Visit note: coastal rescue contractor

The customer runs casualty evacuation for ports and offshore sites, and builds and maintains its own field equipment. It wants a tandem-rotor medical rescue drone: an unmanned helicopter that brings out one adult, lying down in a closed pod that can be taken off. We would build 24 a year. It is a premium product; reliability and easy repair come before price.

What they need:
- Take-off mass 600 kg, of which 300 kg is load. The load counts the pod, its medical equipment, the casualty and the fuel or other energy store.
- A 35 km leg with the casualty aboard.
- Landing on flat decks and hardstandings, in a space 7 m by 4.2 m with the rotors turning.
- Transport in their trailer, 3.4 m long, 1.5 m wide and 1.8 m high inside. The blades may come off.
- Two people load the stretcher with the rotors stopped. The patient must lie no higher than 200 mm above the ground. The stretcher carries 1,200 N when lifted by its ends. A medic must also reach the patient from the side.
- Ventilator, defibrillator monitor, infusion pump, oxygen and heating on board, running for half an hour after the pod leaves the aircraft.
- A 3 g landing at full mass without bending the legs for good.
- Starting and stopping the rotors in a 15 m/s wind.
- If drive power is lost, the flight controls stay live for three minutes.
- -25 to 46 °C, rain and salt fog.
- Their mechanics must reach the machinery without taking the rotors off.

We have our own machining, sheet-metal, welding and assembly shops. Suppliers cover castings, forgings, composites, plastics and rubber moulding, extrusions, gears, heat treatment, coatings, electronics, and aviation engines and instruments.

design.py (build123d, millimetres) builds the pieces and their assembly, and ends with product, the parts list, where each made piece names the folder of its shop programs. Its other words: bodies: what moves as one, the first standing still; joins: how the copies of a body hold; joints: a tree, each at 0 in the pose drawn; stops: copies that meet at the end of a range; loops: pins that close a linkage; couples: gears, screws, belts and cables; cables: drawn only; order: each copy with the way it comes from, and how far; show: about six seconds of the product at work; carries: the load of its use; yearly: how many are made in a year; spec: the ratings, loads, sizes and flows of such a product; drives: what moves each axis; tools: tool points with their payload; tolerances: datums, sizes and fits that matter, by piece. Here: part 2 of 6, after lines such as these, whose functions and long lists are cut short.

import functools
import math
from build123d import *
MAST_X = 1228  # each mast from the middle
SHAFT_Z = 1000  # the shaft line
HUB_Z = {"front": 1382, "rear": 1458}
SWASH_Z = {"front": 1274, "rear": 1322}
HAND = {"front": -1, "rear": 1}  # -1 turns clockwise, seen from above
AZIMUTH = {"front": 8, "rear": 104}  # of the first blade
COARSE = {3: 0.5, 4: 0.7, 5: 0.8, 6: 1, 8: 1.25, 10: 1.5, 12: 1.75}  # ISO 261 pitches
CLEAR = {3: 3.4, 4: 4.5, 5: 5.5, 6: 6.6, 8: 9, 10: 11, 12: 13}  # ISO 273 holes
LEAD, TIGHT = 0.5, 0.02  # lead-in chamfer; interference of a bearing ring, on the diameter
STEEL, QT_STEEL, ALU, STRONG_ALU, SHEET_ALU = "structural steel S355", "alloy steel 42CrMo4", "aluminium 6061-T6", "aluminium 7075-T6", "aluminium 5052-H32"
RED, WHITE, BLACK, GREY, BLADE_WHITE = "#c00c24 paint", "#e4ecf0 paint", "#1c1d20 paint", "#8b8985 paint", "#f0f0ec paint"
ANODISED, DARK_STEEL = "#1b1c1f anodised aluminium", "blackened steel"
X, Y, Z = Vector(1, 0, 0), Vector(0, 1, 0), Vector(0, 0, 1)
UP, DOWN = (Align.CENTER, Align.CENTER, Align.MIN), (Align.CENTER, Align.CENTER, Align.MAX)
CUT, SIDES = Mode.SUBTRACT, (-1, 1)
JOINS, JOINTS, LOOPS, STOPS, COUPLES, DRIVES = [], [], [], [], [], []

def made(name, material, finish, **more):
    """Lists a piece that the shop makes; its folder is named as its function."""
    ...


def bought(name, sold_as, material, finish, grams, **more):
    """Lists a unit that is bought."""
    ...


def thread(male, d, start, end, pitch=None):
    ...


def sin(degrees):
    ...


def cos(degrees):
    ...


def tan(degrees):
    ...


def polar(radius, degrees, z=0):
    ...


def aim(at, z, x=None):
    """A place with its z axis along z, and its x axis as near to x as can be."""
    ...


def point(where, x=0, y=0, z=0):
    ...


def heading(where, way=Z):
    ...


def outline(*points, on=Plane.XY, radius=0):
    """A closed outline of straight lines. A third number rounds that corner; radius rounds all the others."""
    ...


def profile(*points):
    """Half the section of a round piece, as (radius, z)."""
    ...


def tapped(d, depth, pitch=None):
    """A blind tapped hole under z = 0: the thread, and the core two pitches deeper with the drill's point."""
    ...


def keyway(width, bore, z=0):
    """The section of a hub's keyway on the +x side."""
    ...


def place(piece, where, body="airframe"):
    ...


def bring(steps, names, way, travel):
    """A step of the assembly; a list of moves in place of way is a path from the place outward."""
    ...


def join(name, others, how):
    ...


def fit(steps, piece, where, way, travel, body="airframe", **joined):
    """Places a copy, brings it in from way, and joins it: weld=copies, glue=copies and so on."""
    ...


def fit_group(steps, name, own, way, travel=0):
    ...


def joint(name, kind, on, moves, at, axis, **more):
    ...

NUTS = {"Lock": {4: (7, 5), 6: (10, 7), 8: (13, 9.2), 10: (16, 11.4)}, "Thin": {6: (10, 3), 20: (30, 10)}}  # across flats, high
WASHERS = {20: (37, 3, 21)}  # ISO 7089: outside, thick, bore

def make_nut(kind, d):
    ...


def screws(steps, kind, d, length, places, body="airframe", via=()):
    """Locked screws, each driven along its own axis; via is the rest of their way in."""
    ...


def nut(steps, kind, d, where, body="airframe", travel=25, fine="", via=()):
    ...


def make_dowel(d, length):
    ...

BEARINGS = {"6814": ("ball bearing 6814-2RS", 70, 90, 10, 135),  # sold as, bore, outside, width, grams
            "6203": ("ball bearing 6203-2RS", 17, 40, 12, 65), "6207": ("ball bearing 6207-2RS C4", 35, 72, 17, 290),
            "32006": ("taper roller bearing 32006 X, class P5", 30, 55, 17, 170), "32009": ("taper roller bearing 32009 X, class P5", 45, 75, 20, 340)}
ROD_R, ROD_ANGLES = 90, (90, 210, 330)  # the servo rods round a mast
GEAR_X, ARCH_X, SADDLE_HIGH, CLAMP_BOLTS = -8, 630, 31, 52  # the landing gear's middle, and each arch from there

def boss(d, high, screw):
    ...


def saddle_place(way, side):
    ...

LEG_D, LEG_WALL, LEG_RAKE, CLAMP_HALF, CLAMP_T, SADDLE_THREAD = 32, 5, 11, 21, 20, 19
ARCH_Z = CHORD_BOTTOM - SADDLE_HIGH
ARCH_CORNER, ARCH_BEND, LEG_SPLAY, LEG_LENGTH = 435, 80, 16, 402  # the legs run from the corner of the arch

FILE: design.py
FOOT_LENGTH, FOOT_SLOT, GUSSET_T = 72, 52, 8  # from the leg's end to the lower bolt; from that bolt to the slot's round end
FOOT_BOLTS = (0, 34)  # up the leg: two to a foot make legs and skid one stiff frame
SKID_D, SKID_WALL, SKID_LENGTH = 40, 4, 1590
HANGER_Y, HANGER_T, POD_HALF = 368, 6, 340  # the pod slides out between the hangers with its handles and latches
POD_PINS_X, POD_PIN_Z, POD_PIN_D = (-706, 734), 85, 12
PIN_SHANK, PIN_PLAY, PIN_FLOAT, PIN_GAP = 16, 1, 8, 4  # the rear pins float in slots; between a hanger and the pod's boss
BRACE_T, BRACE_DOWN = 4, (312, 342)  # between these depths under the arch
HANGER_SPAN, HANGER_BAR, HANGER_KNEE = (-14, 104), 13, 280  # a hanger's two edges from its arch's axis, its bars, and where its window begins
SLING_Z, SLING_LUG, WEBBING_T, BROWN = {"front": 88, "rear": 120}, (11, 5, 7), 2, "#5a3a24 plastic"  # the slot that takes a sling; the bar under it, its height, the rim round it
SLINGS = {"Nose sling": ("front", 104, 35), "Front sling": ("front", 8, 50), "Rear sling": ("rear", 8, 50)}  # hanger, middle from the arch's axis, width
BAR_LASHING = (108, 152, 6, 16)  # the rear sling's hitch on the hanger's outer bar: from, to, the room for threading it, and how far its end stands out
WHEEL_LUG_X, BOOM_AT, BOOM_LENGTH = -305, 215, 190
LEG_WAY = Vector(0, sin(LEG_SPLAY), -cos(LEG_SPLAY))


def arch_place(way):
    """An arch's own x points away from the middle of the aircraft."""
    return Pos(GEAR_X + way * ARCH_X, 0, ARCH_Z) * Rot(0, 0, 90 - 90 * way) * Rot(0, -LEG_RAKE, 0)


def on_leg(side, distance):
    return Vector(0, side * (ARCH_CORNER + LEG_WAY.Y * distance), LEG_WAY.Z * distance)


def foot_place(way, side):
    """The lower bolt of a foot: z runs along it, outward, and y up the leg."""
    arch = arch_place(way)
    bolt = point(arch, *on_leg(side * way, LEG_LENGTH + FOOT_LENGTH))
    up = (point(arch, *on_leg(side * way, 0)) - bolt).normalized()
    out = (X.cross(up) * -side).normalized()
    return aim(bolt, out, up.cross(out))


FOOT = foot_place(1, 1)
GUSSET_LEAN = math.degrees(math.asin(heading(FOOT).Z))
GUSSET_HIGH = (FOOT.position.Z - SKID_D / 2) / cos(GUSSET_LEAN)  # from the skid's axis to the bolt
SKID_Y = FOOT.position.Y + GUSSET_HIGH * sin(GUSSET_LEAN)


@made("Leg arch", QT_STEEL, GREY)
def make_leg_arch():
    with BuildPart() as arch:
        with BuildLine() as path:
            FilletPolyline(on_leg(-1, LEG_LENGTH), on_leg(-1, 0), on_leg(1, 0), on_leg(1, LEG_LENGTH), radius=ARCH_BEND)
        with BuildSketch(Plane(on_leg(-1, LEG_LENGTH), z_dir=on_leg(-1, 0) - on_leg(-1, 1))):
            Circle(LEG_D / 2)
            Circle(LEG_D / 2 - LEG_WALL, mode=CUT)
        sweep(path=path.wire())
    return arch.part


def clamp_half(high):
    """Half of a split clamp round a tube along z; the slit lies along x."""
    with BuildPart() as half:
        extrude(outline((-CLAMP_BOLTS / 2 - 10, 0.5), (CLAMP_BOLTS / 2 + 10, 0.5), (CLAMP_BOLTS / 2 + 10, high, 3), (-CLAMP_BOLTS / 2 - 10, high, 3)), CLAMP_T / 2, both=True)
        Cylinder(LEG_D / 2, CLAMP_T, mode=CUT)
    return half.part


@made("Tube saddle", STEEL, BLACK)
def make_tube_saddle():
    with BuildPart() as saddle:
        add(clamp_half(SADDLE_HIGH))
        with Locations(*[aim((u * CLAMP_BOLTS / 2, 0.5, 0), -Y) for u in SIDES]):
            add(tapped(8, SADDLE_THREAD), mode=CUT)
    return saddle.part


@made("Tube clamp", ALU, BLACK)
def make_tube_clamp():
    with BuildPart() as clamp:
        add(clamp_half(CLAMP_HALF))
        with Locations(*[aim((u * CLAMP_BOLTS / 2, 0, 0), Y) for u in SIDES]):
            Cylinder(CLEAR[8] / 2, CLAMP_HALF, align=UP, mode=CUT)
    return clamp.part


@made("Leg foot", QT_STEEL, GREY)
def make_leg_foot():
    half = LEG_D / 2
    with BuildPart() as foot:
        extrude(outline((-half, FOOT_LENGTH), (-half, -half, 15), (half, -half, 15), (half, FOOT_LENGTH)), half, both=True)
        with BuildSketch(Plane.YZ):
            SlotCenterToCenter(2 * FOOT_SLOT, GUSSET_T + 0.2)
        extrude(amount=half, both=True, mode=CUT)
        with Locations(*[(0, y) for y in FOOT_BOLTS]):
            Cylinder(5.1, LEG_D, mode=CUT)
    return foot.part


def pod_hanger(end):
    """A slim frame under the arch, with an eye for the pod's pin and a slotted lug for each sling: x runs away from the middle, y up from the ground."""
    (inner, outer), (under, slot, rim), rail, top = HANGER_SPAN, SLING_LUG, SLING_Z[end], ARCH_Z - 6
    pin, bar = (abs(POD_PINS_X[end == "rear"] - GEAR_X) - ARCH_X, POD_PIN_Z), outer - HANGER_BAR
    slings = [(u, wide + 2) for hanger, u, wide in SLINGS.values() if hanger == end]
    with BuildPart() as hanger:
        with BuildSketch():
            add(outline((inner - 6, top), (inner + 34, top), (inner + 34, top - 64), (outer, HANGER_KNEE), (outer, rail - 6), (inner, rail - 6), (inner, top - 34), (inner - 6, top - 24)))
            add(outline((0, HANGER_KNEE), (bar, HANGER_KNEE), (bar, 200), (55, 200), (66, rail + 6), (0, rail + 6), radius=4), mode=CUT)
            for u, wide in slings:
                with Locations((u, rail - under)):
                    RectangleRounded(wide + 2 * rim, under + slot + rim, 6, align=(Align.CENTER, Align.MIN))
            if end == "front":
                with Locations(pin):
                    Circle(PIN_SHANK + PIN_PLAY)
                    Circle((PIN_SHANK + PIN_PLAY) / 2, mode=CUT)
            else:
                add(outline((66, rail), (outer, rail), (outer, POD_PIN_Z), (bar + 4, POD_PIN_Z - 8)))
                add(outline(*[(bar - u * (BAR_LASHING[2] + 1), BAR_LASHING[v] + 4 * v - 2) for u, v in ((0, 0), (1, 0), (1, 1), (0, 1))], radius=2), mode=CUT)
                with Locations(pin):
                    SlotCenterToCenter(PIN_FLOAT, 2 * (PIN_SHANK + PIN_PLAY))
                    SlotCenterToCenter(PIN_FLOAT, PIN_SHANK + PIN_PLAY, mode=CUT)
            for u, wide in slings:
                with Locations((u, rail)):
                    RectangleRounded(wide, slot, 1, align=(Align.CENTER, Align.MIN), mode=CUT)
            with Locations((0, ARCH_Z)):
                Circle(LEG_D / 2, mode=CUT)
        extrude(amount=HANGER_T)
    return hanger.part


@made("Front pod hanger", QT_STEEL, GREY)
def make_front_pod_hanger():
    return pod_hanger("front")


@made("Rear pod hanger", QT_STEEL, GREY)
def make_rear_pod_hanger():
    return pod_hanger("rear")


PIN_BOSS_D, PIN_BOSS_LENGTH, PIN_BOSS_FLATS, PIN_STUD, PIN_THREAD = 24, HANGER_Y - POD_HALF - PIN_GAP, (21, 10), 25, 15


@made("Pin boss", QT_STEEL, "zinc steel", threads=[thread(True, POD_PIN_D, (0, 0, -3.5), (0, 0, -PIN_STUD))])
def make_pin_boss():
    """Screwed into a frame of the pod with 70 N m, in thread-locking compound."""
    r, t, core = PIN_BOSS_D / 2, POD_PIN_D / 2, POD_PIN_D / 2 - 1.2
    with BuildPart() as part:
        revolve(profile((0, -PIN_STUD), (core, -PIN_STUD), (t, t - core - PIN_STUD), (t, -3.5), (core, -3.5), (core, 0), (r, 0), (r, PIN_BOSS_LENGTH - 1), (r - 1, PIN_BOSS_LENGTH), (0, PIN_BOSS_LENGTH)), Axis.Z)
        with Locations((0, 0, PIN_BOSS_LENGTH)):
            add(tapped(POD_PIN_D, PIN_THREAD), mode=CUT)
            with GridLocations(PIN_BOSS_FLATS[0] + 4, 0, 2, 1):
                Box(4, PIN_BOSS_D, PIN_BOSS_FLATS[1], align=DOWN, mode=CUT)
    return part.part


@made("Leg brace", QT_STEEL, GREY)
def make_leg_brace():
    """A web between hanger and leg, in the arch's plane."""
    leg = lambda down: (ARCH_CORNER + down * tan(LEG_SPLAY) - LEG_D / 2 / cos(LEG_SPLAY), -down)
    root = HANGER_Y + HANGER_T
    with BuildPart() as brace:
        extrude(outline((root, -BRACE_DOWN[0] - 10), leg(BRACE_DOWN[0]), leg(BRACE_DOWN[1]), (root, -BRACE_DOWN[1] - 10)), BRACE_T / 2, both=True)
    return brace.part


@made("Skid", ALU, "#b9bbbd paint")
def make_skid():
    with BuildPart() as skid:
        with BuildSketch(Plane.YZ):
            Circle(SKID_D / 2)
            Circle(SKID_D / 2 - SKID_WALL, mode=CUT)
        extrude(amount=SKID_LENGTH / 2, both=True)
    return skid.part


@made("Skid gusset", ALU, "#b9bbbd paint")
def make_skid_gusset():
    """The foot's lower bolt is at the origin; x runs toward the middle."""
    base, lean = SKID_D / 2 - GUSSET_HIGH, math.degrees(math.acos(-heading(FOOT, Y).X))
    with BuildPart() as gusset:
        extrude(outline((-22, base), (95, base), (95, base + 4), (28, 45, 5), (-12, 52, 8)), GUSSET_T / 2, both=True)
        with Locations(*[polar(y, lean) for y in FOOT_BOLTS]):
            Cylinder(5.1, GUSSET_T, mode=CUT)
    return gusset.part


@made("Wheel lug", ALU, BLACK)
def make_wheel_lug():
    """Three eyes that take the ground-handling wheel; the origin is level with the skid's axis."""
    eyes = (((-17, 10), 19, 11), ((17, 10), 19, 11), ((0, 50), 13, 6))
    with BuildPart() as lug:
        with BuildSketch():
            with Locations((0, 28)):
                Rectangle(20, 36)
            for at, outer, _ in eyes:
                with Locations(at):
                    Circle(outer)
            for at, _, inner in eyes:
                with Locations(at):
                    Circle(inner, mode=CUT)
        extrude(amount=6)
    return lug.part


@bought("Skid plug", "ribbed tube plug for 40 x 4 tube, domed", "TPE", "white plastic", 12)
def make_skid_plug():
    with BuildPart() as plug:
        revolve(profile((0, -18), (SKID_D / 2 - SKID_WALL - 1, -18), (SKID_D / 2 - SKID_WALL + 0.4, -16), (SKID_D / 2 - SKID_WALL + 0.4, 0), (SKID_D / 2, 0), (SKID_D / 2, 10, 8), (0, 10)), Axis.Z)
    return plug.part


PROBE_BOLTS = 40


@made("Probe boom", SHEET_ALU, GREY)
def make_probe_boom():
    with BuildPart() as boom:
        with BuildSketch():
            SlotOverall(CLAMP_BOLTS + 26, 26, rotation=LEG_RAKE)
            with Locations((BOOM_LENGTH / 2, 0)):
                SlotOverall(BOOM_LENGTH, 16)
            with PolarLocations(CLAMP_BOLTS / 2, 2, LEG_RAKE):
                Circle(CLEAR[8] / 2, mode=CUT)
            with Locations((BOOM_LENGTH - 35, 0)), GridLocations(PROBE_BOLTS, 0, 2, 1):
                Circle(CLEAR[5] / 2, mode=CUT)
        extrude(amount=3)
    return boom.part


@bought("Air data probe", "air data probe with pitot tube and whip aerial, 28 V 10 W, CAN", "aluminium", "dark grey paint", 160,
        threads=[thread(False, 5, (x, 0, 0), (x, 0, -10)) for x in (-PROBE_BOLTS / 2, PROBE_BOLTS / 2)])
def make_air_data_probe():
    with BuildPart() as probe:
        Box(56, 18, 16, align=DOWN)
        with Locations(aim((28, 0, -8), X)):
            Cylinder(3, 22, align=UP)
        with Locations(aim((8, -9, -8), -Y)):
            Cone(3, 1, 80, align=UP)
        with GridLocations(PROBE_BOLTS, 0, 2, 1):
            Cylinder(2.5, 10, align=DOWN, mode=CUT)
    return probe.part


def fit_landing_gear(steps, saddles):
    for way in SIDES:
        arch, own = arch_place(way), []
        tube = fit(own, "Leg arch", arch, Z, 10)
        for side in SIDES:
            y = side * (HANGER_Y + HANGER_T / 2)
            frame = aim((GEAR_X + way * ARCH_X, y, 0), -Y * way, X * way) * Pos(0, 0, -HANGER_T / 2)
            hanger = fit(own, "Rear pod hanger" if way > 0 else "Front pod hanger", frame, -Z, 30, weld=tube)
            fit(own, "Leg brace", arch * aim((0, 0, 0), X * side * way, Y * side * way), heading(arch, X), 30, weld=[hanger, tube])
            foot = foot_place(way, side)
            fit(own, "Leg foot", foot, -heading(foot, Y), 20, weld=tube)
        fit_group(steps, f"{'rear' if way > 0 else 'front'} legs", own, -Z, 60)
        for side in SIDES:
            cap = saddle_place(way, side) * Rot(0, 0, 180)
            join(tube, [saddles[way, side], fit(steps, "Tube clamp", cap, -Z, 30)], "clamp")
            screws(steps, "Cap", 8, 35, [cap * aim((u * CLAMP_BOLTS / 2, CLAMP_HALF, 0), Y) for u in SIDES])
        if way < 0:
            cap = aim(point(arch, *on_leg(1, BOOM_AT)), -heading(arch, LEG_WAY), -heading(arch, X))
            halves = [fit(steps, piece, where, heading(where, Y), 30) for piece, where in (("Tube saddle", cap * Rot(0, 0, 180)), ("Tube clamp", cap))]
            join(tube, halves, "clamp")
            boom = cap * aim((0, CLAMP_HALF, 0), Y, -X) * Rot(0, 0, -LEG_RAKE)
            fit(steps, "Probe boom", boom, heading(boom), 20)
            screws(steps, "Cap", 8, 40, [boom * Rot(0, 0, LEG_RAKE) * Pos(u * CLAMP_BOLTS / 2, 0, 3) for u in SIDES])
            fit(steps, "Air data probe", boom * Pos(BOOM_LENGTH - 35, 0), -heading(boom), 20)
            screws(steps, "Button", 5, 10, [boom * Pos(BOOM_LENGTH - 35 + x * PROBE_BOLTS / 2, 0, 3) for x in SIDES])
    for side in SIDES:
        own, feet = [], [foot_place(way, side) for way in SIDES]
        skid = fit(own, "Skid", Pos(GEAR_X, side * SKID_Y, SKID_D / 2), Z, 10)
        up = Vector(0, -side * sin(GUSSET_LEAN), cos(GUSSET_LEAN))
        for way, foot in zip(SIDES, feet):
            fit(own, "Skid gusset", aim(foot.position, (X * -way).cross(up), X * -way), up, 20, weld=skid)
        fit(own, "Wheel lug", aim((WHEEL_LUG_X, side * (SKID_Y + SKID_D / 2), SKID_D / 2), Y * side, X * -side), Y * side, 20, weld=skid)
        for way in SIDES:
            fit(own, "Skid plug", aim((GEAR_X + way * SKID_LENGTH / 2, side * SKID_Y, SKID_D / 2), X * way), X * way, 25, press=skid)
        fit_group(steps, f"{'far' if side > 0 else 'near'} skid", own, -up, 80)
        bolts = [foot * Pos(0, y) for foot in feet for y in FOOT_BOLTS]
        screws(steps, "Cap", 10, 45, [bolt * Pos(0, 0, LEG_D / 2) for bolt in bolts])
        for bolt in bolts:
            nut(steps, "Lock", 10, bolt * Pos(0, 0, -LEG_D / 2) * Rot(180, 0, 0))


# ---------------------------------------------------------------- swashplate, scissors and links
MAST_D, GUIDE_D, HOLD_SEAT_D, GUIDE_POST_D = 30, 35, 37, 56
PITCH_R, HORN_LEAD, DRIVE_R, HOLD_R = 76, 60, 73, 72  # radii of the pitch links and of the two scissors' balls; the horn leads its blade
FIXED_DROP = 21  # the fixed ring's balls under the swashplate's centre
BALL_W, SPACER, EYE_LENGTH, STUD_IN = 9, 3, 30, 9  # M6 rod ends, tapped 12 deep
BALL_OFF = SPACER + BALL_W / 2
ARM_W, SCISSOR_R, SCISSOR_ARM, SCISSOR_LINK, SCISSOR_PIN = 12, 30, 44, 40, 5
DRIVE_HINGE_Z, HOLD_HINGE_Z, COLLAR_H = 40, -52, 12  # from the swashplate's centre; so placed, no rod end leans more than 12 degrees
SCISSOR_FORK = (26, 10.2, 3.2)  # long, wide, corner
SCISSOR_W, SCISSOR_BUSH = 22, (7, 5)  # an arm over its cheeks; its bushes, across and long
HOLD_ANGLE = 150  # the fixed scissor, between two servo rods
SWASH_LIFT = 15  # each way; the controller mixes the three cranks so that the plate tilts 9 degrees at most
LOCK_SPOT = (5.2, 1)  # where a collar's set screw enters its shaft: across, deep
CRANK, CRANK_Z, CRANK_T, CRANK_HEX, CRANK_SWING = 40, 78, 12, 13, 22
SPHERE = (GUIDE_D, 62, 35, 22, 53)  # spherical bearing to ISO 12240-1, series G: bore, outside, the two widths, sphere
RING_HUB_D, TURNING_RING_D, RETAINER_THREAD = 70, 100, 92
COLLAR_R, PINCH_R, PINCH_HALF, COLLAR_SLIT = 23, 24, 14, 2  # a scissor's collar, and the screw that draws it shut


def arms(sketch_radius, tips):
    """A disc with square-ended arms, as (angle, radius of the ball)."""
    with BuildSketch() as star:
        Circle(sketch_radius)
        for angle, radius in tips:
            Rectangle(radius - BALL_OFF, ARM_W, align=(Align.MIN, Align.CENTER), rotation=angle)
        fillet([v for v in star.vertices() if abs(math.hypot(v.X, v.Y) - sketch_radius) < 0.01 and any(abs(polar(1, a).cross(Vector(v)).Z) < ARM_W and polar(1, a).dot(Vector(v)) > 0 for a, _ in tips)], 6)
    return star.sketch


FIXED_TIPS = [*[(a, ROD_R) for a in ROD_ANGLES], (HOLD_ANGLE, HOLD_R)]
TURNING_TIPS = [*[(a, PITCH_R) for a in (0, 120, 240)], (180, DRIVE_R)]
BALL_THREAD, RING_TOP = 15, SPHERE[3] / 2
NUT_TOP = RING_TOP + 4
RETAINER_PINS, NUT_PINS, SPANNER_DEEP = (43, 2.5), (34, 4), 3  # holes for a pin spanner: radius, diameter


@made("Fixed swash ring", STRONG_ALU, ANODISED, threads=[thread(True, RING_HUB_D, (0, 0, RING_TOP), (0, 0, 3), 1)])
def make_fixed_swash_ring():
    r, t, seat, low = (RING_HUB_D + TIGHT) / 2, RING_HUB_D / 2, (SPHERE[1] - TIGHT) / 2, -FIXED_DROP - ARM_W / 2
    with BuildPart() as ring:
        extrude(Pos(0, 0, low) * arms(t + 7, FIXED_TIPS), ARM_W)
        revolve(profile((0, low + ARM_W), (t + 2.5, low + ARM_W), (t + 2.5, -8), (r, -8), (r, 1), (t - 0.7, 1), (t - 0.7, 3), (t, 3), (t, RING_TOP - 0.7), (t - 0.7, RING_TOP), (0, RING_TOP)), Axis.Z)
        revolve(profile((0, low), (seat - 2.5, low), (seat - 2.5, -RING_TOP), (seat, -RING_TOP), (seat, RING_TOP - 0.3), (seat + 0.3, RING_TOP), (0, RING_TOP)), Axis.Z, mode=CUT)
        with Locations(*[aim(polar(radius - BALL_OFF, a, -FIXED_DROP), polar(1, a)) for a, radius in FIXED_TIPS]):
            add(tapped(6, BALL_THREAD), mode=CUT)
    return ring.part


@made("Turning swash ring", STRONG_ALU, ANODISED, threads=[thread(False, RETAINER_THREAD, (0, 0, -14), (0, 0, -10), 1)])
def make_turning_swash_ring():
    seat, inside = (BEARINGS["6814"][2] - TIGHT) / 2, RETAINER_THREAD / 2
    with BuildPart() as ring:
        extrude(Pos(0, 0, -ARM_W / 2) * arms(TURNING_RING_D / 2, TURNING_TIPS), ARM_W)
        with Locations((0, 0, -14)):
            Cylinder(TURNING_RING_D / 2, 10, align=UP)
        revolve(profile((0, -14), (inside, -14), (inside, -10), (inside + 0.3, -10), (inside + 0.3, -8), (seat, -8), (seat, 2), (seat - 2.5, 2), (seat - 2.5, 6), (0, 6)), Axis.Z, mode=CUT)
        with Locations(*[aim(polar(radius - BALL_OFF, a), polar(1, a)) for a, radius in TURNING_TIPS]):
            add(tapped(6, BALL_THREAD), mode=CUT)
    return ring.part


@made("Swash retainer", STRONG_ALU, ANODISED, threads=[thread(True, RETAINER_THREAD, (0, 0, -14), (0, 0, -10), 1)])
def make_swash_retainer():
    """Clamps the outer ring of the large bearing; set in thread-locking compound."""
    r = RETAINER_THREAD / 2
    with BuildPart() as ring:
        revolve(profile((r - 5, -14), (r, -14), (r, -10.3), (r - 1.2, -9.1), (r - 1.2, -8), (r - 3.5, -8), (r - 3.5, -9), (r - 5, -9)), Axis.Z)
        with Locations(*[polar(RETAINER_PINS[0], a, -14) for a in (0, 180)]):
            Cylinder(RETAINER_PINS[1] / 2, SPANNER_DEEP, align=UP, mode=CUT)
    return ring.part


@made("Swash nut", STRONG_ALU, ANODISED, threads=[thread(False, RING_HUB_D, (0, 0, 2), (0, 0, RING_TOP - 2), 1)])
def make_swash_nut():
    """Holds the large bearing with its rim, and the spherical bearing with its lip; set in thread-locking compound."""
    r, lip = RING_HUB_D / 2, SPHERE[1] / 2 - 2
    with BuildPart() as ring:
        revolve(profile((r, 2), (r + 2.8, 2), (r + 2.8, 2.5), (r + 4, 3.7), (r + 4, NUT_TOP - 1), (r + 3, NUT_TOP), (lip, NUT_TOP), (lip, RING_TOP), (r + 0.3, RING_TOP), (r + 0.3, RING_TOP - 2), (r, RING_TOP - 2)), Axis.Z)
        with Locations(*[polar(NUT_PINS[0], a, NUT_TOP) for a in (0, 180)]):
            Cylinder(NUT_PINS[1] / 2, SPANNER_DEEP, align=DOWN, mode=CUT)
    return ring.part


SPHERICAL = "spherical plain bearing GEH 35, 35 x 62 x 35, PTFE-lined in sphere and bore, tilts 15 deg"


@bought("Swash ball", SPHERICAL, "bearing steel 100Cr6", "chrome", 250)
def make_swash_ball():
    with BuildPart() as ball:
        Sphere(SPHERE[4] / 2)
        Box(60, 60, SPHERE[2], mode=Mode.INTERSECT)
        Cylinder(SPHERE[0] / 2, SPHERE[2], mode=CUT)
    return ball.part


@bought("Swash ball seat", SPHERICAL, "bearing steel 100Cr6", "ground steel", 160)
def make_swash_ball_seat():
    with BuildPart() as seat:
        Cylinder(SPHERE[1] / 2, SPHERE[3])
        Sphere(SPHERE[4] / 2 + 0.04, mode=CUT)
    return seat.part


ROD_END = "rod end with M6 female thread, narrow eye 18, bore 6, PTFE-lined, 6.8 kN, tilts 13 deg"


@bought("Rod end", ROD_END, "steel", DARK_STEEL, 19.6, threads=[thread(False, 6, (0, 0, -EYE_LENGTH), (0, 0, 12 - EYE_LENGTH))])
def make_rod_end():
    with BuildPart() as eye:
        Cylinder(9, 6.75, rotation=(90, 0, 0))
        chamfer(eye.edges().filter_by(GeomType.CIRCLE), 0.8)
        revolve(profile((3, -EYE_LENGTH), (5, -EYE_LENGTH), (5, -13), (3.3, -7.7), (0, -7.7), (0, 12 - EYE_LENGTH), (3, 12 - EYE_LENGTH)), Axis.Z)
        with BuildSketch(Plane.XY.offset(-EYE_LENGTH)):
            RegularPolygon(5.5, 6, major_radius=False)
            Circle(3, mode=CUT)
        extrude(amount=5)
        with Locations((0, 3.375, 0), (0, -3.375, 0)):
            Cylinder(7.1, 0.68, rotation=(90, 0, 0), mode=CUT)
        Sphere(6.38, rotation=(90, 0, 0), mode=CUT)
    return eye.part

@bought("Rod end ball", ROD_END, "bearing steel", "chrome", 5.4)
def make_rod_end_ball():
    with BuildPart() as ball:
        Sphere(6.35)
        Box(13, 13, BALL_W, mode=Mode.INTERSECT)
        Cylinder(3, BALL_W, mode=CUT)
    return ball.part


LEFT_ROD_END = ROD_END.replace("M6", "M6 left-hand")


@bought("Left-hand rod end", LEFT_ROD_END, "steel", DARK_STEEL, 19.6, threads=[thread(False, 6, (0, 0, -EYE_LENGTH), (0, 0, 12 - EYE_LENGTH))])
def make_left_hand_rod_end():
    return make_rod_end()


@bought("Left-hand rod end ball", LEFT_ROD_END, "bearing steel", "chrome", 5.4)
def make_left_hand_rod_end_ball():
    return make_rod_end_ball()


@bought("Left-hand nut", "thin hexagon nut DIN 439, M6 left-hand", "steel", "zinc steel", 1.4, threads=[thread(False, 6, (0, 0, 0), (0, 0, NUTS["Thin"][6][1]))])
def make_left_hand_nut():
    return make_nut("Thin", 6)


@bought("Ball spacer", "spacer sleeve 6.2 x 9 x 3", "stainless steel 304", "stainless steel", 0.8)
def make_ball_spacer():
    return boss(9, SPACER, 6.2)


def collar(bore):
    """A slit ring with the lug for a scissor's pin. A screw across the slit clamps it, and a set screw in a spot phases it."""
    with BuildPart() as ring:
        with BuildSketch(Plane.XY.offset(-COLLAR_H / 2)) as shape:
            Circle(COLLAR_R)
            Rectangle(SCISSOR_R + 6, 10, align=(Align.MIN, Align.CENTER))
            RectangleRounded(PINCH_R + 5, 2 * PINCH_HALF, 0.5, align=(Align.MAX, Align.CENTER))
            fillet([v for v in shape.vertices() if abs(math.hypot(v.X, v.Y) - COLLAR_R) < 0.01], 3.2)
            Circle(bore / 2 + 0.015, mode=CUT)
        extrude(amount=COLLAR_H)
        Box(PINCH_R + 5, COLLAR_SLIT, COLLAR_H, align=(Align.MAX, Align.CENTER, Align.CENTER), mode=CUT)
        with Locations(aim((-PINCH_R, 0, 0), Y)):
            Cylinder(CLEAR[5] / 2, PINCH_HALF, align=UP, mode=CUT)
            Cylinder(2.5, PINCH_HALF, align=DOWN, mode=CUT)
        with Locations(aim((SCISSOR_R, 0, 0), Y)):
            Cylinder((SCISSOR_PIN - TIGHT) / 2, 12, mode=CUT)
        with Locations(aim((0, 0, 0), Y)):
            Cylinder(2.5, 25, align=UP, mode=CUT)
    return ring.part


@made("Drive collar", STRONG_ALU, ANODISED)
def make_drive_collar():
    return collar(MAST_D)


@made("Hold collar", STRONG_ALU, ANODISED)
def make_hold_collar():
    return collar(HOLD_SEAT_D)


@made("Scissor arm", STRONG_ALU, ANODISED)
def make_scissor_arm():
    """Forked at both ends; the pins run along z."""
    with BuildPart() as arm:
        with BuildSketch():
            with Locations((SCISSOR_ARM / 2, 0)):
                SlotCenterToCenter(SCISSOR_ARM, 11)
                with GridLocations(SCISSOR_ARM, 0, 2, 1):
                    Circle((SCISSOR_BUSH[0] - TIGHT) / 2, mode=CUT)
        extrude(amount=SCISSOR_W / 2, both=True)
        with BuildSketch(Plane.XZ):
            with Locations((SCISSOR_ARM / 2, 0)), GridLocations(SCISSOR_ARM + 2, 0, 2, 1):
                RectangleRounded(*SCISSOR_FORK)
        extrude(amount=10, both=True, mode=CUT)
    return arm.part


LINK_HEAD = 5  # from the pin to the thread's relief


@made("Scissor link", "stainless steel 303", "stainless steel")
def make_scissor_link():
    """An eye bolt along z, with its pin along y."""
    tip = SCISSOR_LINK - EYE_LENGTH + STUD_IN
    with BuildPart() as link:
        revolve(profile((0, -6), (4.5, -6), (6, -4.5), (6, LINK_HEAD), (2.3, LINK_HEAD), (2.3, LINK_HEAD + 2), (3, LINK_HEAD + 2), (3, tip - 0.7), (2.3, tip), (0, tip)), Axis.Z)
        Box(20, 10, 60, mode=Mode.INTERSECT)
        Cylinder((SCISSOR_PIN - TIGHT) / 2, 12, rotation=(90, 0, 0), mode=CUT)
    return link.part


@bought("Scissor pin", "ISO2338 5x22", "steel", "ground steel", 3.4)
def make_scissor_pin():
    return make_dowel(SCISSOR_PIN, SCISSOR_W)


def plain_bush(bore, outside, length):
    r, inside = outside / 2, bore / 2 + 0.02
    with BuildPart() as bush:
        revolve(profile((inside, 0), (r - 0.3, 0), (r, 0.6), (r, length - 0.6), (r - 0.3, length), (inside, length)), Axis.Z)
    return bush.part


@bought("Scissor bush", "composite bush 5 x 7 x 5, PTFE lined", "steel", "bronze", 0.7)
def make_scissor_bush():
    return plain_bush(SCISSOR_PIN, *SCISSOR_BUSH)


ROD_THREAD, ROD_FLATS = 18, (7, 12)  # a pitch link's spanner flats: across, long


def push_rod(between_balls, flats=False):
    """With flats it is a turnbuckle, left-handed at +z: a twelfth of a turn trims its blade by 0.15 degrees."""
    half = round(between_balls) / 2 - EYE_LENGTH + STUD_IN
    end = [(4, half - ROD_THREAD - 3), (2.3, half - ROD_THREAD - 2), (2.3, half - ROD_THREAD), (3, half - ROD_THREAD), (3, half - 0.7), (2.3, half)]
    with BuildPart() as rod:
        revolve(profile((0, -half), *[(r, -z) for r, z in end[::-1]], *end, (0, half)), Axis.Z)
        if flats:
            with GridLocations(ROD_FLATS[0] + 2, 0, 2, 1):
                Box(2, 8, ROD_FLATS[1], mode=CUT)
    return rod.part


def link_length(end):
    return (point(blade_place(end, 0), *HORN_BALL) - swash_ball(end, 0)).length


def servo_rod_length(end):
    return SWASH_Z[end] - FIXED_DROP - SHAFT_Z - CRANK_Z


@made("Front pitch link", "stainless steel 303", DARK_STEEL)
def make_front_pitch_link():
    return push_rod(link_length("front"), True)


@made("Rear pitch link", "stainless steel 303", DARK_STEEL)
def make_rear_pitch_link():
    return push_rod(link_length("rear"), True)


@made("Front servo rod", "stainless steel 303", DARK_STEEL)
def make_front_servo_rod():
    return push_rod(servo_rod_length("front"))


@made("Rear servo rod", "stainless steel 303", DARK_STEEL)
def make_rear_servo_rod():
    return push_rod(servo_rod_length("rear"))


def fit_rod_end(steps, ball, toward, link_body, ball_body, left=False):
    """Screws a lock nut and a rod end on; ball is the place of its ball, with z along the bolt."""
    out, piece = (ball.position - toward).normalized(), "Left-hand rod end" if left else "Rod end"
    eye = aim(ball.position, out, heading(ball).cross(out))
    behind = eye * Pos(0, 0, -EYE_LENGTH - NUTS["Thin"][6][1])
    if left:
        fit(steps, "Left-hand nut", behind, out, 16, link_body)
    else:
        nut(steps, "Thin", 6, behind, link_body, 16)
    bring(steps, [place(piece, eye, link_body), place(f"{piece} ball", ball, ball_body)], out, 14)


def fit_link(steps, piece, name, balls, hosts, way, turnbuckle=False):
    """A rod with two rod ends, which comes in as a whole."""
    own, (a, b) = [], [ball.position for ball in balls]
    fit(own, piece, aim((a + b) / 2, b - a), Z, 10, name)
    for ball, other, host, left in zip(balls, (b, a), hosts, (False, turnbuckle)):
        fit_rod_end(own, ball, other, name, host, left)
    fit_group(steps, name, own, way, 30)
    joint(name, "ball", hosts[0], name, a, (b - a).normalized())
    LOOPS.append({"type": "ball", "between": [name, hosts[1]], "at": list(b), "axis": list(heading(balls[1]))})


def bolt_ball(steps, ball, body, from_above=False):
    way = (Z - heading(ball) * heading(ball).Z) if from_above else Z.cross(heading(ball))
    fit(steps, "Ball spacer", ball * Pos(0, 0, -BALL_OFF), way, 40 if from_above else 14, body)
    screws(steps, "Cap", 6, 25, [ball * Pos(0, 0, BALL_W / 2)], body)


def fit_scissor(steps, name, centre, angle, hinge_z, ball_r, ball_z, piece, bore, on, ring, shaft):
    """A collar, an arm and a link. Returns the place of the ball, which is bolted to its ring later."""
    frame, own, bushed = centre * Rot(0, 0, angle), [], []
    hinge, ball = point(frame, SCISSOR_R, 0, hinge_z), point(frame, ball_r, 0, ball_z)
    out, across, span = heading(frame, X), heading(frame, Y), ball - hinge
    along = (SCISSOR_ARM ** 2 - SCISSOR_LINK ** 2 + span.length ** 2) / (2 * span.length)
    aside = across.cross(span.normalized())
    knee = hinge + span.normalized() * along + aside * math.copysign(math.sqrt(SCISSOR_ARM ** 2 - along ** 2), aside.dot(out))
    arm, link, bolt = f"{name} arm", f"{name} link", aim(ball, out)
    lug = fit(own, piece, frame * Pos(0, 0, hinge_z), Z, 10, on)
    fork = fit(bushed, "Scissor arm", aim(hinge, across, knee - hinge), out, 10, arm)
    for pin in (hinge, knee):
        for way in (across, -across):
            fit(bushed, "Scissor bush", aim(pin + way * SCISSOR_W / 2, -way), way, 8, arm, press=fork)
    fit_group(own, arm, bushed, out, 25)
    fit(own, "Scissor pin", aim(hinge - across * SCISSOR_W / 2, across), across, 25, on, press=lug)
    eye = fit(own, "Scissor link", aim(knee, ball - knee, across.cross(ball - knee)), ball - knee, 20, link)
    fit(own, "Scissor pin", aim(knee - across * SCISSOR_W / 2, across), across, 25, link, press=eye)
    fit_rod_end(own, bolt, knee, link, ring)
    fit_group(steps, name, own, Z, 320)
    screws(steps, "Set", 5, 6, [frame * aim((0, bore / 2 + 6 - LOCK_SPOT[1], hinge_z), Y)], on)
    screws(steps, "Cap", 5, 25, [frame * aim((-PINCH_R, PINCH_HALF, hinge_z), Y)], on)
    join(lug, shaft, "clamp")
    joint(arm, "hinge", on, arm, hinge, across)
    joint(link, "hinge", arm, link, knee, across)
    LOOPS.append({"type": "ball", "between": [link, ring], "at": list(ball), "axis": list(out)})
    return bolt


# ---------------------------------------------------------------- hub, grips and blades
# The head is articulated. At 900 rpm each blade pulls 28 kN; it flaps on a bolt in the hub, at 1.02 a turn, feathers on two bushes and
# a laminated thrust bearing, and lags on its outer bolt against a rubber damper round the inner one, at 0.57 a turn.
# A degree of disc tilt bends the mast with 46 N m, and with 54 once the heels press the droop ring.
DROOP, PITCH = 0.6, 4  # the blades as they rest on the droop ring; the swashplate's lift gives 13 degrees of pitch each way
FLAP_DOWN, FLAP_UP = 3, 12  # from rest to the two stops; the lower one keeps a front blade that the wind bends off the top cover
CONING, LAG = 1.5, 4  # from rest to a 600 kg hover; lag each way
HORN_BALL = (PITCH_R * cos(HORN_LEAD), PITCH_R * sin(HORN_LEAD), 0)
FLAP_X = HORN_BALL[0]  # the horn's ball lies on the flap hinge's axis, so that flapping leaves the pitch as it is
HINGE_D, BUSH_D, BUSH_FLANGE, HINGE_PLAY = 16, 18, (24, 1), 0.1  # the flap and lag bolts and their bushes
EYE_R, EYE_W, SLOT_FLOOR = 17, 34, 20.5  # a spindle's eye, and how near to the mast its slot comes
CHEST_Z = (-8, -14.5)  # a spindle's lower stop face, well under the flap hinge
HUB_SLOT = EYE_W + 2 * BUSH_FLANGE[1] + HINGE_PLAY
HUB_ARM, HUB_NOSE, HUB_LOW, HUB_HIGH, HUB_CORNER = 58, 19, -32, 66, 7.5  # an arm's width and half height
HUB_NECK, CAP_THREAD, CAP_Z = ((42, 24), (27, 41, 40), (20.3, 54)), 40, (57, 64, 78, 98)  # the hollow cone, as (radius, z); the cap's rim, its flange and its top
NOSE_RUNOUT = 32  # degrees: the round of an arm's nose runs out straight, short of the cone
HUB_BOSS_D, CIRCLIP = 40, (37.5, 1.75, 1.85)  # DIN 471: groove, thickness, groove's width
DROOP_RING, DROOP_SQUEEZE = (58, 7, HUB_BOSS_D), 1  # outside, height and bore; how far a resting blade's heel presses into it
RING_Z, DROOP_WASHER = -HUB_NOSE - DROOP_RING[1] - 0.2, (50, 1, HUB_BOSS_D + 0.2)
MAST_TAPER, TAPER_END, MAST_THREAD, MAST_TOP, HUB_KEY, HUB_KEY_Z = 1 / 10, 35, 20, 93, 45, 5
NECK_BORE, MAST_THREAD_LENGTH = 23.5, 33  # round the mast, above the taper
CASTLE_NUT, CROSS_PIN = (30, 16, 28, 22, 4.5), (4, 32)  # DIN 935: across flats, hexagon's height, crown, height, slot
NUT_Z = HUB_HIGH + WASHERS[MAST_THREAD][1]
CROSS_PIN_Z = NUT_Z + CASTLE_NUT[1] + 2.5
SPINDLE_D, SPINDLE_NECK, SPINDLE_COLLAR, SHOULDER_X, SHOULDER_FILLET = 25, 20, 32, 58, 2
HORN_BUSH, GRIP_BUSH, GRIP_PLAY = (28, 21.5, 35, 1.5), (30, 34, 10), 0.2  # outside, long, flange and its thickness; bore, outside, long; end play
HORN_X, HORN_T, HORN_D = SHOULDER_X + GRIP_PLAY + HORN_BUSH[3], 12, 38  # along the blade, from the mast
GRIP_X, GRIP_D, GRIP_NECK, GRIP_END = 82, 42, (36, 148, 154, 158), 249  # the neck: across, where the barrel ends, from, to
GRIP_THREAD, GRIP_PIN, GRIP_PIN_X = 36, (4, 8), 90  # M36 x 1.5 joins horn and grip
THRUST_X, THRUST, THRUST_PLATE = 96, (33, 34, 20.4), 3  # the laminated bearing: outside, long, bore
CAP_X, CAP_LENGTH, CAP_SPIGOT, END_THREAD = THRUST_X + THRUST[1], 13, 3, 23  # the spindle's cap
SPINDLE_END, GRIP_FLOOR = CAP_X + CAP_SPIGOT, CAP_X + CAP_LENGTH + 1
FORK_D, FORK_HIGH, FORK_X, TANG, TAIL_T = 52, 38, 163, 23, 8
FORK_GAP = TANG + 2 * BUSH_FLANGE[1] + HINGE_PLAY
DAMPER_X, LAG_X, DAMPER = 187, 230, (10, 30, 24)  # the damper's bore, outside and length
DAMPER_SEAT = DAMPER[1] - 0.08
FITTED_BOLTS = {"Flap bolt": (HINGE_D, HUB_ARM, 8), "Lag bolt": (HINGE_D, FORK_HIGH, 6), "Damper bolt": (DAMPER[0], FORK_HIGH, 8)}  # shank, grip, thread
LARGE_WASHERS = {6: (22, 2, 6.6), 8: (24, 2, 8.4)}  # ISO 7094 and ISO 7093: outside, thick, bore
TONGUE, TONGUE_END = (38, 12), 500
FAIRING_X, BLADE_X, TIP_X = 254, 380, 1720
BLADE_PINS_X, TIP_PINS_X, BLADE_PIN_D = (402, 430, 458, 486), (TIP_X - 36, TIP_X - 16), 8
CHORD, THICKNESS, PITCH_AXIS, TRAILING_EDGE = 160, 0.12, 0.25, 2.2
CREST, FLANK, SPAR_BACK = PITCH_AXIS * CHORD, 48, 62  # behind the leading edge: the thickest place, the skins' edge, the spar's back
BLADE_SKIN, GLUE_LINE, TIP_PLUGS = 0.4, 0.05, (50, 20)  # the tip reaches so far into the spar, and between the skins
FLANK_SLOPE = (THICKNESS * CHORD - TRAILING_EDGE) / 2 / (CHORD - (CREST + FLANK) / 2)
CAP_R, MARKER_Z = 33, 72


def mast_place(end, z):
    return Pos(-MAST_X if end == "front" else MAST_X, 0, z)


def arm_place(k):
    """A spindle in the hub's own frame: x runs along the blade."""
    return Rot(0, 0, 120 * k) * Pos(FLAP_X, 0) * Rot(0, -DROOP, 0) * Pos(-FLAP_X, 0)


def blade_place(end, k):
    """x runs along the blade, y toward its leading edge."""
    return mast_place(end, HUB_Z[end]) * Rot(0, 0, AZIMUTH[end]) * arm_place(k) * Rot(PITCH if HAND[end] > 0 else 180 - PITCH, 0, 0)


def swash_ball(end, k):
    return point(mast_place(end, SWASH_Z[end]), *polar(PITCH_R, AZIMUTH[end] + HAND[end] * HORN_LEAD + 120 * k))


ALONG = aim((0, 0, 0), X, Y)  # lays a turned piece along the blade


def taper_r(z):
    """Of the cone on which the hub sits."""
    return (MAST_D - (z - HUB_LOW) * MAST_TAPER) / 2


def turned_hub():
    r, rim, clip = HUB_BOSS_D / 2, math.ceil(math.hypot(FLAP_X + HUB_NOSE, HUB_ARM / 2)), RING_Z - DROOP_WASHER[1]
    groove = [(r, clip - CIRCLIP[2]), (CIRCLIP[0] / 2, clip - CIRCLIP[2]), (CIRCLIP[0] / 2, clip), (r, clip)]
    t, waist = CAP_THREAD / 2, HUB_NECK[-1][1]
    neck = [(HUB_NECK[0][0], HUB_NOSE), *HUB_NECK, (t - 1.1, waist), (t - 1.1, CAP_Z[0]), (t, CAP_Z[0]), (t, HUB_HIGH - 1.1), (t - 1.1, HUB_HIGH)]
    bore = [(NECK_BORE / 2, HUB_HIGH), (NECK_BORE / 2, TAPER_END + 3), (taper_r(TAPER_END + 3), TAPER_END + 3), (taper_r(HUB_LOW + 1), HUB_LOW + 1)]
    with BuildPart() as hub:
        revolve(profile((MAST_D / 2 + LEAD, HUB_LOW), (r - LEAD, HUB_LOW), (r, HUB_LOW + LEAD), *groove, (r, -HUB_NOSE), (rim, -HUB_NOSE), (rim, HUB_NOSE), *neck, *bore), Axis.Z)
    return hub.part


def hub_plan():
    """Three forks. A slot's floor falls away to its corners, so that they clear the bushes' flanges."""
    half, tip = HUB_ARM / 2, FLAP_X + HUB_NOSE + 10
    cheek = [(SLOT_FLOOR, 5, 0), (SLOT_FLOOR - 4.5, HUB_SLOT / 2, HUB_CORNER), (tip, HUB_SLOT / 2, 0), (tip, half, 0)]
    fork = [*[(x, -y, r) for x, y, r in cheek[::-1]], *cheek, (half / tan(60), half, HUB_CORNER)]
    return outline(*[(*tuple(point(Rot(0, 0, 120 * k), x, y))[:2], r) for k in range(3) for x, y, r in fork])


@made("Rotor hub", STRONG_ALU, ANODISED)
def make_rotor_hub():
    """Its nut, at 250 N m, draws it onto the mast's taper, which then carries the torque; the key phases it and backs the taper up."""
    with BuildPart() as hub:
        add(turned_hub())
        extrude(hub_plan(), HUB_HIGH, both=True, mode=Mode.INTERSECT)
        with BuildSketch(*[Plane(polar(FLAP_X, 120 * k), x_dir=polar(1, 120 * k), z_dir=polar(1, 120 * k + 90)) for k in range(3)]):
            Rectangle(2 * HUB_NOSE, 2 * HUB_NOSE, align=(Align.MIN, Align.CENTER))
            Circle(HUB_NOSE, mode=CUT)
            Polygon((0, 0), (0, -HUB_NOSE), (HUB_NOSE * tan(NOSE_RUNOUT / 2), -HUB_NOSE), polar(HUB_NOSE, NOSE_RUNOUT - 90), align=None, mode=CUT)
            Circle(HINGE_D / 2)
        extrude(amount=HUB_ARM / 2, both=True, mode=CUT)
        extrude(Rot(0, 0, 180) * keyway(8, 2 * taper_r(HUB_KEY_Z)), HUB_HIGH, both=True, mode=CUT)
    return hub.part


@bought("Droop ring", "polyurethane spring ring 40 x 58 x 7, 95 Shore A", "TPU", "black rubber", 12)
def make_droop_ring():
    """Each spindle's heel rests on it with 1.4 kN. It gives another 1.2 as the blade flaps down to its stop."""
    return boss(*DROOP_RING)


@bought("Droop washer", "shim ring DIN 988 40 x 50 x 1", "steel", "bright steel", 5.5)
def make_droop_washer():
    return boss(*DROOP_WASHER)


@bought("Hub circlip", "shaft circlip DIN 471 40 x 1.75, groove 37.5 x 1.85", "spring steel", DARK_STEEL, 6, flexible=True)
def make_hub_circlip():
    r = CIRCLIP[0] / 2
    with BuildPart() as ring:
        with BuildSketch():
            with Locations((0.9, 0)):
                Circle(r + 3.5)
            with Locations(*[polar(r + 3, 180 + side * 14) for side in SIDES]):
                Circle(3.2)
                Circle(1.25, mode=CUT)
            Circle(r, mode=CUT)
            Rectangle(2 * r, 5.6, align=(Align.MAX, Align.CENTER), mode=CUT)
        extrude(amount=CIRCLIP[1])
    return ring.part


@bought("Mast nut", "castle nut DIN 935 M20x1.5, class 10", "steel", "zinc steel", 75, threads=[thread(False, MAST_THREAD, (0, 0, 0), (0, 0, CASTLE_NUT[3]), 1.5)])
def make_mast_nut():
    flats, hexagon, crown, high, slot = CASTLE_NUT
    with BuildPart() as castle:
        with BuildSketch():
            RegularPolygon(flats / 2, 6, major_radius=False)
        extrude(amount=hexagon)
        Cylinder(crown / 2, high, align=UP)
        Cylinder(MAST_THREAD / 2, high, align=UP, mode=CUT)
        with Locations((0, 0, hexagon)), PolarLocations(0, 3):
            Box(slot, 2 * flats, high, align=UP, mode=CUT)
    return castle.part


CAP_BORE = CAP_THREAD - 1.6


@made("Hub cap", STRONG_ALU, "#55575a anodised aluminium", threads=[thread(False, CAP_THREAD, (0, 0, CAP_Z[0]), (0, 0, HUB_HIGH), 1.5)])
def make_hub_cap():
    """Screwed onto the hub's neck until it seats on the mast, it shuts the nut's cross pin in; a hook spanner takes it by its tapped hole. Set in thread-locking compound."""
    (rim, under, over, top), t = CAP_Z, CAP_THREAD / 2
    with BuildPart() as cap:
        revolve(profile((t, rim), (t + 2, rim), (t + 3, under - 2), (CAP_R, under), (CAP_R, over), (28, over + 1), (28, top, 12), (0, top),
                        (0, MAST_TOP), (CAP_BORE / 2, MAST_TOP), (CAP_BORE / 2, NUT_Z), (t, NUT_Z)), Axis.Z)
        with Locations(aim((0, 0, MARKER_Z), X)):
            Cylinder(3, CAP_R + 1, align=UP, mode=CUT)
    return cap.part


@bought("Track marker", "blade-tracking reflector finger, M6 stud", "aluminium", "white paint", 18, threads=[thread(True, 6, (0, 0, 0), (0, 0, -9))])
def make_track_marker():
    with BuildPart() as marker:
        revolve(profile((0, -9), (3, -9), (3, 0), (4, 0), (4, 10), (6.5, 16), (6.5, 52, 6), (0, 52)), Axis.Z)
    return marker.part


def turned_spindle(shoulder_d, start):
    r, neck = SPINDLE_D / 2 - 0.005, SPINDLE_NECK / 2 - 0.015
    with BuildPart() as spindle:
        revolve(profile((0, start), (shoulder_d / 2, start), (shoulder_d / 2, SHOULDER_X), (r, SHOULDER_X, SHOULDER_FILLET), (r, THRUST_X - 12), (neck, THRUST_X - 2, 10),
                        (neck, SPINDLE_END - LEAD), (neck - LEAD, SPINDLE_END), (0, SPINDLE_END)), Axis.Z)
        with Locations((0, 0, SPINDLE_END)):
            add(tapped(12, END_THREAD), mode=CUT)
    return spindle.part


EYE_BACK = (HUB_SLOT - 2 * HUB_CORNER + 3, SLOT_FLOOR + 6)  # the eye is narrowed so, as far as there, to clear the slot's corners


@made("Blade spindle", QT_STEEL, DARK_STEEL)
def make_blade_spindle():
    """Along z, with y up. Its heel rests on the droop ring; at the top of its swing its back meets the slot's floor, and at the bottom its chest."""
    upright = lambda r, flap, z: ((r - FLAP_X + z * sin(flap)) / cos(flap), z)  # on a face that stands upright at that flap, r from the mast
    back = functools.partial(upright, SLOT_FLOOR + 0.1, DROOP + FLAP_UP)
    chest = functools.partial(upright, SLOT_FLOOR, DROOP - FLAP_DOWN)
    heel = functools.partial(upright, DROOP_RING[0] / 2 - DROOP_SQUEEZE, DROOP)
    reach, sole = SHOULDER_X - FLAP_X, RING_Z + 0.5
    side = [(reach, EYE_R), (*back(EYE_R), 2), (*back(3), 10), chest(CHEST_Z[0]), (*chest(CHEST_Z[1]), 1), (*heel(-15), 5.5), (*heel(sole), 1), (0, sole, 3), (14, -EYE_R, 5.5), (reach, -EYE_R)]
    with BuildPart() as spindle:
        add(turned_spindle(SPINDLE_COLLAR, FLAP_X))
        extrude(outline(*side, on=Plane((0, 0, FLAP_X), x_dir=Z, z_dir=-X)), EYE_W / 2, both=True)
        with Locations((0, 0, EYE_BACK[1])), GridLocations(EYE_BACK[0] + 20, 0, 2, 1):
            Box(20, 60, 20, align=DOWN, mode=CUT)
        with Locations(aim((0, 0, FLAP_X), X)):
            Cylinder((BUSH_D - TIGHT) / 2, EYE_W, mode=CUT)
    return spindle.part


def flanged_bush(length, shaft_d=HINGE_D, outside=BUSH_D, flange=BUSH_FLANGE, mouth=0):
    """Its flange stands on z = 0; mouth is the radius into which it is rolled."""
    bore, r, (flange_d, flange_t) = shaft_d / 2 + 0.02, outside / 2, flange
    with BuildPart() as bush:
        revolve(profile((bore, flange_t, mouth), (flange_d / 2, flange_t), (flange_d / 2, 0), (r, 0), (r, flange_t - length + 0.6), (r - 0.3, flange_t - length), (bore, flange_t - length)), Axis.Z)
    return bush.part


@bought("Horn bush", "flanged composite bush 25 x 28 x 21.5, flange 35", "steel", "bronze", 24)
def make_horn_bush():
    return flanged_bush(HORN_BUSH[1], SPINDLE_D, HORN_BUSH[0], HORN_BUSH[2:], SHOULDER_FILLET + 0.5)


@bought("Grip bush", "composite bush 30 x 34 x 10, PTFE lined", "steel", "bronze", 15)
def make_grip_bush():
    return plain_bush(*GRIP_BUSH)


LAMINATED = "laminated elastomeric thrust bearing 20 x 33 x 34, 40 kN steady, 24 deg each way, 0.09 N m a degree"  # twists without rolling or rubbing; 28 kN press it with 53 MPa


@bought("Thrust plate", LAMINATED, "steel", "ground steel", 12)
def make_thrust_plate():
    return boss(THRUST[0], THRUST_PLATE, THRUST[2])


@bought("Thrust stack", LAMINATED, "steel", DARK_STEEL, 73)
def make_thrust_stack():
    """Its steel shims and the thin rubber between them are drawn as one"""
    return boss(THRUST[0], THRUST[1] - THRUST_PLATE, THRUST[2])


HINGE_LINER = "woven PTFE liner, 180 MPa oscillating, pv 3.6"  # changed every 300 hours


@bought("Flap bush", f"flanged composite bush 16 x 18 x 17, flange 24, {HINGE_LINER}", "steel", "bronze", 8.3)
def make_flap_bush():
    return flanged_bush(17)


@bought("Lag bush", f"flanged composite bush 16 x 18 x 12, flange 24, {HINGE_LINER}", "steel", "bronze", 6.3)
def make_lag_bush():
    return flanged_bush(12)


@bought("Lag damper", "bonded high-damping rubber bush 10 x 30 x 24, 2 kN/mm radially, loss factor 0.35", "silicone rubber", "#c8501e rubber", 48)
def make_lag_damper():
    """Its two thin steel sleeves are drawn as one with the rubber"""
    return boss(DAMPER[1], DAMPER[2], DAMPER[0])


BOLT_HEAD = (5, 3)  # across its flats more than the shank, and high


def bolt_thread(name):
    """A fitted bolt's thread, with its relief: size and length."""
    d = FITTED_BOLTS[name][2]
    return d, round(LARGE_WASHERS[d][1] + NUTS["Lock"][d][1] + COARSE[d])


def fitted_bolt(name):
    """Its ground shank fills both cheeks and takes the load in shear; the nut only keeps it in."""
    (shank, grip, _), (d, length) = FITTED_BOLTS[name], bolt_thread(name)
    r, core, relief, tip = shank / 2 - 0.005, d / 2 - 0.7 * COARSE[d], -grip - 2 * COARSE[d], -grip - length
    with BuildPart() as bolt:
        revolve(profile((0, 0), (r, 0), (r, LEAD - grip), (r - 0.3, -grip), (core, -grip), (core, relief), (d / 2, relief), (d / 2, tip + d / 2 - core), (core, tip), (0, tip)), Axis.Z)
        with BuildSketch():
            RegularPolygon((shank + BOLT_HEAD[0]) / 2, 6, major_radius=False)
        extrude(amount=BOLT_HEAD[1])
    return bolt.part


def fitted_thread(name):
    grip, (d, length) = FITTED_BOLTS[name][1], bolt_thread(name)
    return [thread(True, d, (0, 0, -grip - 2 * COARSE[d]), (0, 0, -grip - length))]


@made("Flap bolt", QT_STEEL, "zinc steel", threads=fitted_thread("Flap bolt"))
def make_flap_bolt():
    return fitted_bolt("Flap bolt")


@made("Lag bolt", QT_STEEL, DARK_STEEL, threads=fitted_thread("Lag bolt"))
def make_lag_bolt():
    return fitted_bolt("Lag bolt")


@made("Damper bolt", QT_STEEL, DARK_STEEL, threads=fitted_thread("Damper bolt"))
def make_damper_bolt():
    return fitted_bolt("Damper bolt")


@bought("Large washer M6", "extra large washer ISO7094 M6, 22 x 2", "steel", DARK_STEEL, 5.4)
def make_large_washer_m6():
    return boss(*LARGE_WASHERS[6])


@bought("Large washer M8", "large or penny washer ISO7093 M8, 24 x 2", "steel", DARK_STEEL, 6.2)
def make_large_washer_m8():
    return boss(*LARGE_WASHERS[8])


def fit_bolt(steps, name, middle, way, body):
    """A fitted bolt comes in from way; its washer and lock nut go on behind."""
    (_, grip, d), back = FITTED_BOLTS[name], aim(middle, -way)
    bolt = fit(steps, name, aim(middle + way * grip / 2, way), way, grip + bolt_thread(name)[1] + 1, body)
    fit(steps, f"Large washer M{d}", back * Pos(0, 0, grip / 2), -way, 15, body)
    nut(steps, "Lock", d, back * Pos(0, 0, grip / 2 + LARGE_WASHERS[d][1]), body, 13)
    return bolt


@made("Spindle cap", QT_STEEL, DARK_STEEL)
def make_spindle_cap():
    """Centred on the spindle's end and bolted hard onto it, it backs the thrust bearing and is the grip's outer journal."""
    r, hole, seat = GRIP_BUSH[0] / 2 - 0.005, CLEAR[12] / 2, SPINDLE_NECK / 2
    with BuildPart() as cap:
        revolve(profile((seat, 0), (THRUST[0] / 2, 0), (THRUST[0] / 2, CAP_SPIGOT), (r, CAP_SPIGOT), (r, CAP_LENGTH - LEAD), (r - LEAD, CAP_LENGTH), (hole, CAP_LENGTH),
                        (hole, CAP_SPIGOT), (seat, CAP_SPIGOT)), Axis.Z)
    return cap.part


HORN_POST = (16, HORN_X - FLAP_X - BALL_OFF)  # reaches back to the ball: diameter, length
HORN_SEAT = (HORN_BUSH[0] - 2 * TIGHT, HORN_BUSH[1] - 1)  # for its bush: across, deep


def grip_pins():
    """They lock the thread, and carry the pitch moment from horn to grip."""
    return [aim((side * (GRIP_D / 2 - GRIP_PIN[1]), 0, GRIP_PIN_X), X * side) for side in SIDES]


def turned_horn():
    r, t, bore, seat = HORN_D / 2, GRIP_THREAD / 2, SPINDLE_D / 2 + 0.5, HORN_SEAT[0] / 2
    with BuildPart() as sleeve:
        revolve(profile((seat, HORN_X), (r, HORN_X), (r, GRIP_X), (t - 1.1, GRIP_X), (t - 1.1, GRIP_X + 3), (t, GRIP_X + 3), (t, THRUST_X - 1.1), (t - 1.1, THRUST_X),
                        (bore, THRUST_X), (bore, HORN_X + HORN_SEAT[1]), (seat, HORN_X + HORN_SEAT[1])), Axis.Z)
    return sleeve.part


@made("Pitch horn", STRONG_ALU, ANODISED, threads=[thread(True, GRIP_THREAD, (0, 0, THRUST_X), (0, 0, GRIP_X + 3), 1.5)])
def make_pitch_horn():
    """A sleeve that is screwed into the grip and leads the blade's pull into the thrust bearing, with the arm for the pitch link. x points to the leading edge."""
    reach, tip = HORN_BALL[1], HORN_POST[0] / 2 + 1
    touch = math.degrees(math.acos((HORN_D / 2 - tip) / reach))
    with BuildPart() as horn:
        with BuildSketch(Plane.XY.offset(HORN_X)):
            with BuildLine():
                root, end = CenterArc((0, 0), HORN_D / 2, touch, 360 - 2 * touch), CenterArc((reach, 0), tip, -touch, 2 * touch)
                Line(root @ 1, end @ 0)
                Line(end @ 1, root @ 0)
            make_face()
            Circle(HORN_SEAT[0] / 2, mode=CUT)
        extrude(amount=HORN_T)
        add(turned_horn())
        with Locations((reach, 0, HORN_X)):
            Cylinder(HORN_POST[0] / 2, HORN_POST[1], align=DOWN)
        with Locations(aim((reach, 0, HORN_X - HORN_POST[1]), -Z)):
            add(tapped(6, BALL_THREAD), mode=CUT)
        with Locations(aim((0, 0, GRIP_PIN_X), X)):
            Cylinder((GRIP_PIN[0] - TIGHT) / 2, GRIP_D, mode=CUT)
    return horn.part


GRIP_BORE, GRIP_SEAT, HEAD_ROOM = GRIP_THREAD - 1.6, GRIP_BUSH[1] - 2 * TIGHT, (20, 12)  # the room for the head of the spindle's screw: across, deep


def turned_grip():
    r, fork, t, (neck_d, barrel, start, stop) = GRIP_D / 2, FORK_D / 2, GRIP_THREAD / 2, GRIP_NECK
    outside = [(HORN_D / 2, GRIP_X), (r, GRIP_X + 4), (r, barrel), (neck_d / 2, start, 3), (neck_d / 2, stop, 3), (fork, stop + 8), (fork, GRIP_END - 3), (fork - 3, GRIP_END), (0, GRIP_END)]
    inside = [(t, GRIP_X), (t, THRUST_X + 3), (GRIP_BORE / 2, THRUST_X + 3), (GRIP_BORE / 2, SPINDLE_END - 1), (GRIP_SEAT / 2, SPINDLE_END), (GRIP_SEAT / 2, GRIP_FLOOR),
              (HEAD_ROOM[0] / 2, GRIP_FLOOR), (HEAD_ROOM[0] / 2, GRIP_FLOOR + HEAD_ROOM[1]), (0, GRIP_FLOOR + HEAD_ROOM[1])]
    with BuildPart() as grip:
        revolve(profile(*outside, *inside[::-1]), Axis.Z)
    return grip.part


@made("Blade grip", STRONG_ALU, ANODISED, threads=[thread(False, GRIP_THREAD, (0, 0, GRIP_X), (0, 0, THRUST_X), 1.5)])
def make_blade_grip():
    """A slim barrel, a neck and a fork, along z; the blade bolts run along y. The pull stresses the barrel with 76 MPa, and the cheeks with 87."""
    with BuildPart() as grip:
        add(turned_grip())
        with Locations((0, 0, GRIP_NECK[2])), GridLocations(0, FORK_HIGH + 20, 1, 2):
            Box(80, 20, 100, align=UP, mode=CUT)
        with BuildSketch(Plane.YZ):
            with Locations((0, FORK_X + 60)):
                RectangleRounded(FORK_GAP, 120, 7.5)
        extrude(amount=40, both=True, mode=CUT)
        for z, way, d in ((DAMPER_X, Y, DAMPER[0]), (LAG_X, Y, HINGE_D), (GRIP_PIN_X, X, GRIP_PIN[0] - TIGHT)):
            with Locations(aim((0, 0, z), way)):
                Cylinder(d / 2, 60, mode=CUT)
    return grip.part


@made("Blade root", STRONG_ALU, BLADE_WHITE)
def make_blade_root():
    """A tang that swings in the fork, a thin tail round the damper, and a tongue that is pinned in the spar."""
    tang, tongue, half, neck = TANG / 2, TONGUE[1] / 2 - 0.1, TONGUE[0] / 2 - 0.1, FAIRING_X
    with BuildPart() as root:
        side = [(DAMPER_X - half, TAIL_T / 2), (LAG_X - 24, TAIL_T / 2, 8.5), (LAG_X - 18, tang), (neck, tang), (neck + 20, tongue, 8.5), (TONGUE_END - 2, tongue), (TONGUE_END, tongue - 1)]
        extrude(outline(*side, *[(p[0], -p[1], *p[2:]) for p in side[::-1]], on=Plane.XZ), half, both=True)
        for x, d in ((DAMPER_X, DAMPER_SEAT), (LAG_X, BUSH_D - TIGHT)):
            with Locations((x, 0)):
                Cylinder(d / 2, TANG, mode=CUT)
        with Locations(*[(x, 0) for x in BLADE_PINS_X]):
            Cylinder((BLADE_PIN_D - TIGHT) / 2, 30, mode=CUT)
    return root.part


def half_thickness(u):
    """Of the aerofoil at u behind its leading edge: a NACA four-digit nose, straight flanks and a blunt trailing edge."""
    naca = lambda s: 0.2969 * math.sqrt(s) - 0.126 * s - 0.3516 * s ** 2 + 0.2843 * s ** 3 - 0.1015 * s ** 4
    if u < CREST:
        return THICKNESS * CHORD / 2 * naca(0.3 * u / CREST) / naca(0.3)
    return THICKNESS * CHORD / 2 - FLANK_SLOPE * ((u - CREST) ** 2 / (2 * (FLANK - CREST)) if u < FLANK else u - (CREST + FLANK) / 2)


def aerofoil_points(count, chord=1, thick=1, sweep=0, back=CHORD):
    """From the back over the top and the nose to the back again, as (y, z), with the pitch axis at y = 0."""
    turns = [math.pi * (k / count - 1) for k in range(2 * count + 1)]
    return [((PITCH_AXIS - u / CHORD) * CHORD * chord - sweep, math.copysign(half_thickness(u) * thick, -t)) for t in turns for u in [back * (1 - math.cos(t / 2))]]


def aerofoil(x, chord=1, thick=1, sweep=0):
    points = aerofoil_points(14, chord, thick, sweep)
    with BuildSketch(Plane.YZ.offset(x)) as section:
        with BuildLine():
            Spline(*points)
            Line(points[-1], points[0])
        make_face()
    return section.sketch


SPAR_CELL = [(u * TONGUE[0] / 2, v * TONGUE[1] / 2) for u, v in ((1, 1), (-1, 1), (-1, -1), (1, -1))]


def under_skins(fore, aft):
    """The room between the skins, as (y, z), from the top of its front round its back."""
    top = [(CREST - u, half_thickness(u) - BLADE_SKIN - GLUE_LINE) for u in (fore, aft)]
    return top + [(y, -z) for y, z in top[::-1]]
